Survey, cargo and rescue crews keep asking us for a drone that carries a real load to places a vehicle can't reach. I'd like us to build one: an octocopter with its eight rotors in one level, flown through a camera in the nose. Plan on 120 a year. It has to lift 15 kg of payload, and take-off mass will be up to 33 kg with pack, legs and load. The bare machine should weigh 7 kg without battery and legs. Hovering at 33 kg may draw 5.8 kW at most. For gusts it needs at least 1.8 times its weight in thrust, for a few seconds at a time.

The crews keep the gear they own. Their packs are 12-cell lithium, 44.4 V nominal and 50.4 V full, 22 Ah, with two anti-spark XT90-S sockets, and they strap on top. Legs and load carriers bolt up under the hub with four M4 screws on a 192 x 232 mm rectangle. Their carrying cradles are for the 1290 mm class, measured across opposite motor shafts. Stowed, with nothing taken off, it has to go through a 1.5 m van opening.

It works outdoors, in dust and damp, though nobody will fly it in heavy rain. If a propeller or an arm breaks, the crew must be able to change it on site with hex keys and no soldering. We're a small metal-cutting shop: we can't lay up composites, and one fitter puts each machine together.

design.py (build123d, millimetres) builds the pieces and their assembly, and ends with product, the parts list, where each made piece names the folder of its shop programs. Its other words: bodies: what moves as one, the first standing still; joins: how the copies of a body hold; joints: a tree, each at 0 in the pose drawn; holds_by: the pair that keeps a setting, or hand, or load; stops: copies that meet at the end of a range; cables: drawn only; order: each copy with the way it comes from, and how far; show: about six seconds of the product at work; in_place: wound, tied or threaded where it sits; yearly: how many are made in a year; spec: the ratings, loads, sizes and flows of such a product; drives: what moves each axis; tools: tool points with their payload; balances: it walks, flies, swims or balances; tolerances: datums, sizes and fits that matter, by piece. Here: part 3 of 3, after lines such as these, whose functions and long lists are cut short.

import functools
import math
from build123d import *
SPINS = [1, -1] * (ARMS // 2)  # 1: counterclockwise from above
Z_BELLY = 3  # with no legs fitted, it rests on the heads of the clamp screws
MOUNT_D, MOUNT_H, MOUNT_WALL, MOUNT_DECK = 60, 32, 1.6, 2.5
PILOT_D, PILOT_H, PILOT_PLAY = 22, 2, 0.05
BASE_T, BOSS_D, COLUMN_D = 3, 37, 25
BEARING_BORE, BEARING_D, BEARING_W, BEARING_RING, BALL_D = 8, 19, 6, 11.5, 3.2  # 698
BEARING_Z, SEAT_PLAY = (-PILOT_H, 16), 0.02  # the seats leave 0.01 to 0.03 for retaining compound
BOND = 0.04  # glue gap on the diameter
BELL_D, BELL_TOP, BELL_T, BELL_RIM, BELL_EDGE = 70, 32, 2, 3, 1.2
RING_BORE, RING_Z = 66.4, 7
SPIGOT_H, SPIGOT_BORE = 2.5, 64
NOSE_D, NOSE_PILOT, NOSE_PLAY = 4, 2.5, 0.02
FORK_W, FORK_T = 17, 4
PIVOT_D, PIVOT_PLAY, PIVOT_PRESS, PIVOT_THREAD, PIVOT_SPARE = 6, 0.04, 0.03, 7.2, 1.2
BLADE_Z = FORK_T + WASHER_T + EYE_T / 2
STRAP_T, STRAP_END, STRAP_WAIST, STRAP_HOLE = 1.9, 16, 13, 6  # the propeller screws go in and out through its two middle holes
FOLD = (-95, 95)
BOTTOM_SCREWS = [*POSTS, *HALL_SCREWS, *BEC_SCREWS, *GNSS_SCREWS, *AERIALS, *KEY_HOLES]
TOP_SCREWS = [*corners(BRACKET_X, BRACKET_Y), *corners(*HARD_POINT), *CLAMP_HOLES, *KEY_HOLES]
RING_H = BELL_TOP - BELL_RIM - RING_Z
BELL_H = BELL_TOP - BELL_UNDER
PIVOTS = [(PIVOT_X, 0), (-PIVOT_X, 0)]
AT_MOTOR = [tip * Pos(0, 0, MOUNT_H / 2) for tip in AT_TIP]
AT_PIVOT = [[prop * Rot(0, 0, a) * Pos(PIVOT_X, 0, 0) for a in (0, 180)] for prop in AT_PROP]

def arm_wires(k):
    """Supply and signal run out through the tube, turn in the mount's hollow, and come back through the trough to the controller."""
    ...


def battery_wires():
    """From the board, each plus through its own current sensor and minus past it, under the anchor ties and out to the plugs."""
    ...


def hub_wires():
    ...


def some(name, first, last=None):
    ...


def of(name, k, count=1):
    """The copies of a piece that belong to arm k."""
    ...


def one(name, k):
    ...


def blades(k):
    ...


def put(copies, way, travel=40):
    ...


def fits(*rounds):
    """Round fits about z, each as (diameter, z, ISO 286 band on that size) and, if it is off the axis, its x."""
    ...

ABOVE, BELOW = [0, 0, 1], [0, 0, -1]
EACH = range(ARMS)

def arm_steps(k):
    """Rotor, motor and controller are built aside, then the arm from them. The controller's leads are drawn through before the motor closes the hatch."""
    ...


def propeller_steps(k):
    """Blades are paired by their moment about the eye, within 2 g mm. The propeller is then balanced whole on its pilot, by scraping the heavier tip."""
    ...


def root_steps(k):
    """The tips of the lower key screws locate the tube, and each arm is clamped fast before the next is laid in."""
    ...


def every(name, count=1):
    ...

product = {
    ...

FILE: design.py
    "bodies": {
        "frame": ["Bottom plate-1"],
        **{f"rotor {k + 1}": [
            *(one(name, k) for name in ("Bell", "Flux ring", "Magnet ring", "Balance putty", "Shaft", "Wave washer", "Retainer", "Retainer screw, thread lock", "Propeller yoke", "Propeller top plate")),
            *(copy for name in ("Bearing inner ring", "Bell screw, thread lock", "Yoke screw, thread lock", "Pivot post", "Pivot screw, thread lock", "Blade spring washer") for copy in of(name, k, 2)),
            *of("Blade washer", k, 4)] for k in EACH},
        **{f"blade {k + 1}{side}": [blade, bush] for k in EACH for side, blade, bush in zip("ab", blades(k), of("Blade bush", k, 2))},
    },
    "joins": [
        *([one(a, k), one(b, k), how] for k in EACH for a, b, how in (
            ("Flux ring", "Bell", "glue"), ("Magnet ring", "Flux ring", "glue"), ("Balance putty", "Bell", "glue"), ("Stator", "Motor base", "glue"), ("Motor dowel", "Motor base", "press"),
            ("Mount pin", "Motor mount", "press"), ("Motor mount", "Arm tube", "clamp"), ("Lead tie", "Motor mount", "tie"), ("Lead tie", "Motor plug", "tie"), ("Lead tie", "Lead sleeve", "tie"),
            ("Speed controller", "Thermal pad", "glue"), ("Potting", "Controller housing", "glue"))),
        *([one(a, k), one(b, k), "press"] for k in EACH for a, b in (("Arm plug", "Arm socket"), ("Motor socket", "Motor plug"))),  # pushed on by hand and held by their sprung contacts
        *([post, one("Propeller yoke", k), "press"] for k in EACH for post in of("Pivot post", k, 2)),
        *([bush, blade, "press"] for k in EACH for bush, blade in zip(of("Blade bush", k, 2), blades(k))),
        *([guide, one("Arm tube", k), "glue"] for k in EACH for guide in of("Wire guide", k, 2)),
        *([pad, "Top plate-1", "glue"] for pad in some("Battery pad", 1, 4)),
        *([band, "Bottom plate-1", "tie"] for band in some("Anchor tie", 1, 2)),
        *([ring, one("Motor base", k), "glue"] for k in EACH for ring in of("Bearing outer ring", k, 2)),
        *([half, one("Arm tube", k), "clamp"] for k in EACH for half in of("Lower clamp", k, 2) + of("Upper clamp", k, 2)),
        *([band, one(held, k), "tie"] for k in EACH for band in of("Cable tie", k, 3) for held in ("Arm tube", "Controller housing")),
        *([part, "Distribution board-1", "solder"] for part in every("Arm socket") + every("Arm fuse")),
        *([bush, "Camera bracket-1", "press"] for bush in some("Insert", 1, 2)),  # melted in with a hot tip
        ["Foam tape-1", "Bottom plate-1", "glue"], ["Receiver-1", "Foam tape-1", "glue"], ["Foam tape-2", "Bottom plate-1", "glue"], ["Compass-1", "Foam tape-2", "glue"],
    ],
    "joints": [
        *({"name": f"rotor {k + 1}", "type": "hinge", "on": "frame", "moves": f"rotor {k + 1}", "at": list(AT_MOTOR[k].position), "axis": ABOVE} for k in EACH),
        *({"name": f"fold {k + 1}{side}", "type": "hinge", "on": f"rotor {k + 1}", "moves": f"blade {k + 1}{side}", "at": list((pivot * Pos(0, 0, BLADE_Z)).position), "axis": ABOVE,
           "range": list(FOLD), "holds_by": [friction, blade]}
          for k in EACH for side, pivot, blade, friction in zip("ab", AT_PIVOT[k], blades(k), of("Blade washer", k, 4)[2:])),
    ],
    "stops": [{"joint": f"fold {k + 1}{side}", "at": end, "between": [blade, one("Propeller yoke", k)]} for k in EACH for side, blade in zip("ab", blades(k)) for end in FOLD],
    # 0.048 N m/A: 30 A for good, 63 A in the phases at the peak; 200 rpm/V at 44.4 V
    # A propeller lifts 40 N at 5,750 rpm and 0.9 N m, and 81 N at 8,150 rpm and 1.8 N m
    # A blade of 24 g then pulls 0.8 and 1.61 kN on its post, 9 and 19 MPa across its eye. The controller's soft start stays under the pivots' friction, so the blades don't strike their lugs
    "drives": [{"joint": f"rotor {k + 1}", "by": [one("Stator", k), one("Magnet ring", k)], "rated": 1.4, "peak": 3.0, "speed": 8880 * 6} for k in EACH],
    "tools": [{"on": "Bottom plate-1", "at": [0, 0, Z_BELLY], "payload_kg": 15}],  # the middle of the four payload posts
    # Supply rails
    #   44.4 V (50.4 V full), 130 A in hover at 33 kg and 400 A at full speed: 12-cell pack with anti-spark XT90-S sockets (not fitted) -> two XT90 in parallel -> 8 AWG, with a current sensor on each plus lead
    #   44.4 V, 16 A each in hover and 50 A at full speed: fuse (60 A) -> XT60 outlet (60 A) -> 12 AWG pair through the tube -> speed controller (120 A) -> three 14 AWG phases -> MR60 (60 A) -> stator
    #   44.4 V, 2 A, fused on the board -> regulator
    #   5 V, 3 A: regulator -> flight controller -> receiver, satellite receiver, compass, current sensors
    #   12 V, 3 A: regulator -> flight controller -> camera, video transmitter
    #   The board's diode clamps surges at 87 V, under the 100 V of its capacitors, the controllers and the regulator
    # Signals
    #   flight controller outputs 1 to 8 -> white twisted pair through each tube -> speed controller, which reads the rotor's position from the idle phase; 9 to 12 are free for a load release
    #   two aerials -> coaxial leads -> receiver -> flight controller
    #   board's divider, current sensors, satellite receiver, compass and camera -> flight controller -> video transmitter -> coaxial lead -> antenna jack
    # There is no brake and no stop button: the radio disarms the motors, and the battery plugs isolate them. Without radio it flies home and lands.
    # Each arm has its own fuse on the board, so that a short stops only one rotor; the controllers limit their current.
    "cables": [*(wire for k in EACH for wire in arm_wires(k)), *battery_wires(), *hub_wires()],
    "order": [
        *(step for k in EACH for step in arm_steps(k) + propeller_steps(k)),
        {"group": "board", "steps": [{"put": ["Distribution board-1"]}, put(every("Arm fuse") + every("Arm socket"), ABOVE, 15)]},
        {"group": "tray", "steps": [
            {"put": ["Controller tray-1"]}, put(some("Damper", 1, 4), ABOVE, 10), put(some("Damper screw, thread lock", 1, 4), BELOW, 10),
            put(["Flight controller-1"], ABOVE, 10), put(some("Damper screw, thread lock", 5, 8), ABOVE, 10)]},
        {"group": "camera", "steps": [
            {"put": ["Camera bracket-1"]}, put(some("Insert", 1, 2), ABOVE, 10), put(["Camera-1"], BELOW, 25),
            put(["Camera screw-1"], [1, 0, 0], 12), put(["Camera screw-2"], [-1, 0, 0], 12)]},
        {"group": "roof", "steps": [
            {"put": ["Top plate-1"]}, put(["@camera"], BELOW, 10), put(["Video transmitter-1"], BELOW, 10), put(some("Top screw, thread lock", 1, 4), ABOVE, 15),
            put(["Antenna jack-1"], BELOW, 20), put(["Jack nut-1"], ABOVE, 15)]},
        {"put": ["Bottom plate-1"]},
        put([*some("Hub standoff", 1, 4), *some("Payload post", 1, 4), *every("Lower clamp", 2), *some("Current sensor", 1, 2), "Regulator-1", *some("Satellite receiver post", 1, 2), *some("Receiver aerial", 1, 2)], ABOVE),
        put(some("Bottom screw, thread lock", 1, len(BOTTOM_SCREWS)) + some("Payload screw, thread lock", 1, 4), BELOW, 15),
        put(some("Foam tape", 1, 2) + some("Board spacer", 1, 4), ABOVE), put(["Receiver-1", "Compass-1"], ABOVE),
        put(["@board"], ABOVE), put(some("Tray post", 1, 4), ABOVE), put(some("Board screw, thread lock", 1, 4), BELOW, 20),
        put(some("Battery plug", 1, 2), ABOVE), {"put": some("Anchor tie", 1, 2), "in_place": "tied"},
        put(["@tray"], ABOVE), put(some("Tray screw, thread lock", 1, 4), ABOVE, 20),
        put(["Satellite receiver-1"], ABOVE, 10), put(some("Satellite receiver screw, thread lock", 1, 2), ABOVE, 15),
        *(step for k in EACH for step in root_steps(k)),
        put(["@roof"], ABOVE), put(some("Top screw, thread lock", 5, len(TOP_SCREWS)), ABOVE, 15), put(some("Battery pad", 1, 4), ABOVE, 10),
        put(["Centre cover-1"], ABOVE, 10), put(some("Cover screw, thread lock", 1, 4), ABOVE, 15), put(["Antenna connector-1", "Antenna-1"], ABOVE, 12),
        *(put([f"@propeller {k + 1}"], ABOVE, 10) for k in EACH), put(every("Yoke screw, thread lock", 2), ABOVE, 25),
    ],
    "show": [
        {"move": {f"rotor {k + 1}": SPINS[k] * 360 for k in EACH}, "seconds": 1.5},
        {"move": {f"rotor {k + 1}": SPINS[k] * 1800 for k in EACH}, "seconds": 1.5, "steady": True},
        {"move": {f"rotor {k + 1}": SPINS[k] * 3240 + 360 for k in EACH}, "seconds": 1.5, "steady": True},
        {"move": {f"rotor {k + 1}": SPINS[k] * (5040 if 2 <= k < 6 else 4320) + 360 for k in EACH}, "seconds": 1.5, "steady": True},
    ],
    "tolerances": {
        "Shaft": fits((BEARING_BORE, BEARING_Z[1], "h6"), (NOSE_D - NOSE_PLAY, BELL_TOP, "h6")),
        "Motor base": fits(*((BEARING_D + SEAT_PLAY, z + BEARING_W / 2, "JS7") for z in BEARING_Z), (COLUMN_D - BOND, BEARING_Z[1], "h7"), (PILOT_D - PILOT_PLAY, -PILOT_H / 2, "h7")),
        "Motor mount": fits((PILOT_D, (MOUNT_H - MOUNT_DECK) / 2, "H8")),
        "Bell": fits((RING_BORE - BOND, SPIGOT_H / 2, "h7"), (NOSE_D, BELL_H - BELL_T / 2, "H7")),
        "Flux ring": fits((RING_BORE, RING_H / 2, "H7")),
        "Propeller yoke": fits((NOSE_D, FORK_T / 2, "H7"), *((PIVOT_D, FORK_T - 1, "H7", x) for x, _ in PIVOTS)),
        "Propeller top plate": fits(*((PIVOT_D, STRAP_T / 2, "H7", x) for x, _ in PIVOTS)),
        "Pivot post": fits((PIVOT_D + PIVOT_PRESS, FORK_T / 2, "js6"), (PIVOT_D - PIVOT_PLAY, BLADE_Z, "js7")),
    },
    "spec": {"grams": 7000, "volts": 44.4, "watts": 5800, "use": "outdoor, vehicle", "rpm": 5500},
}
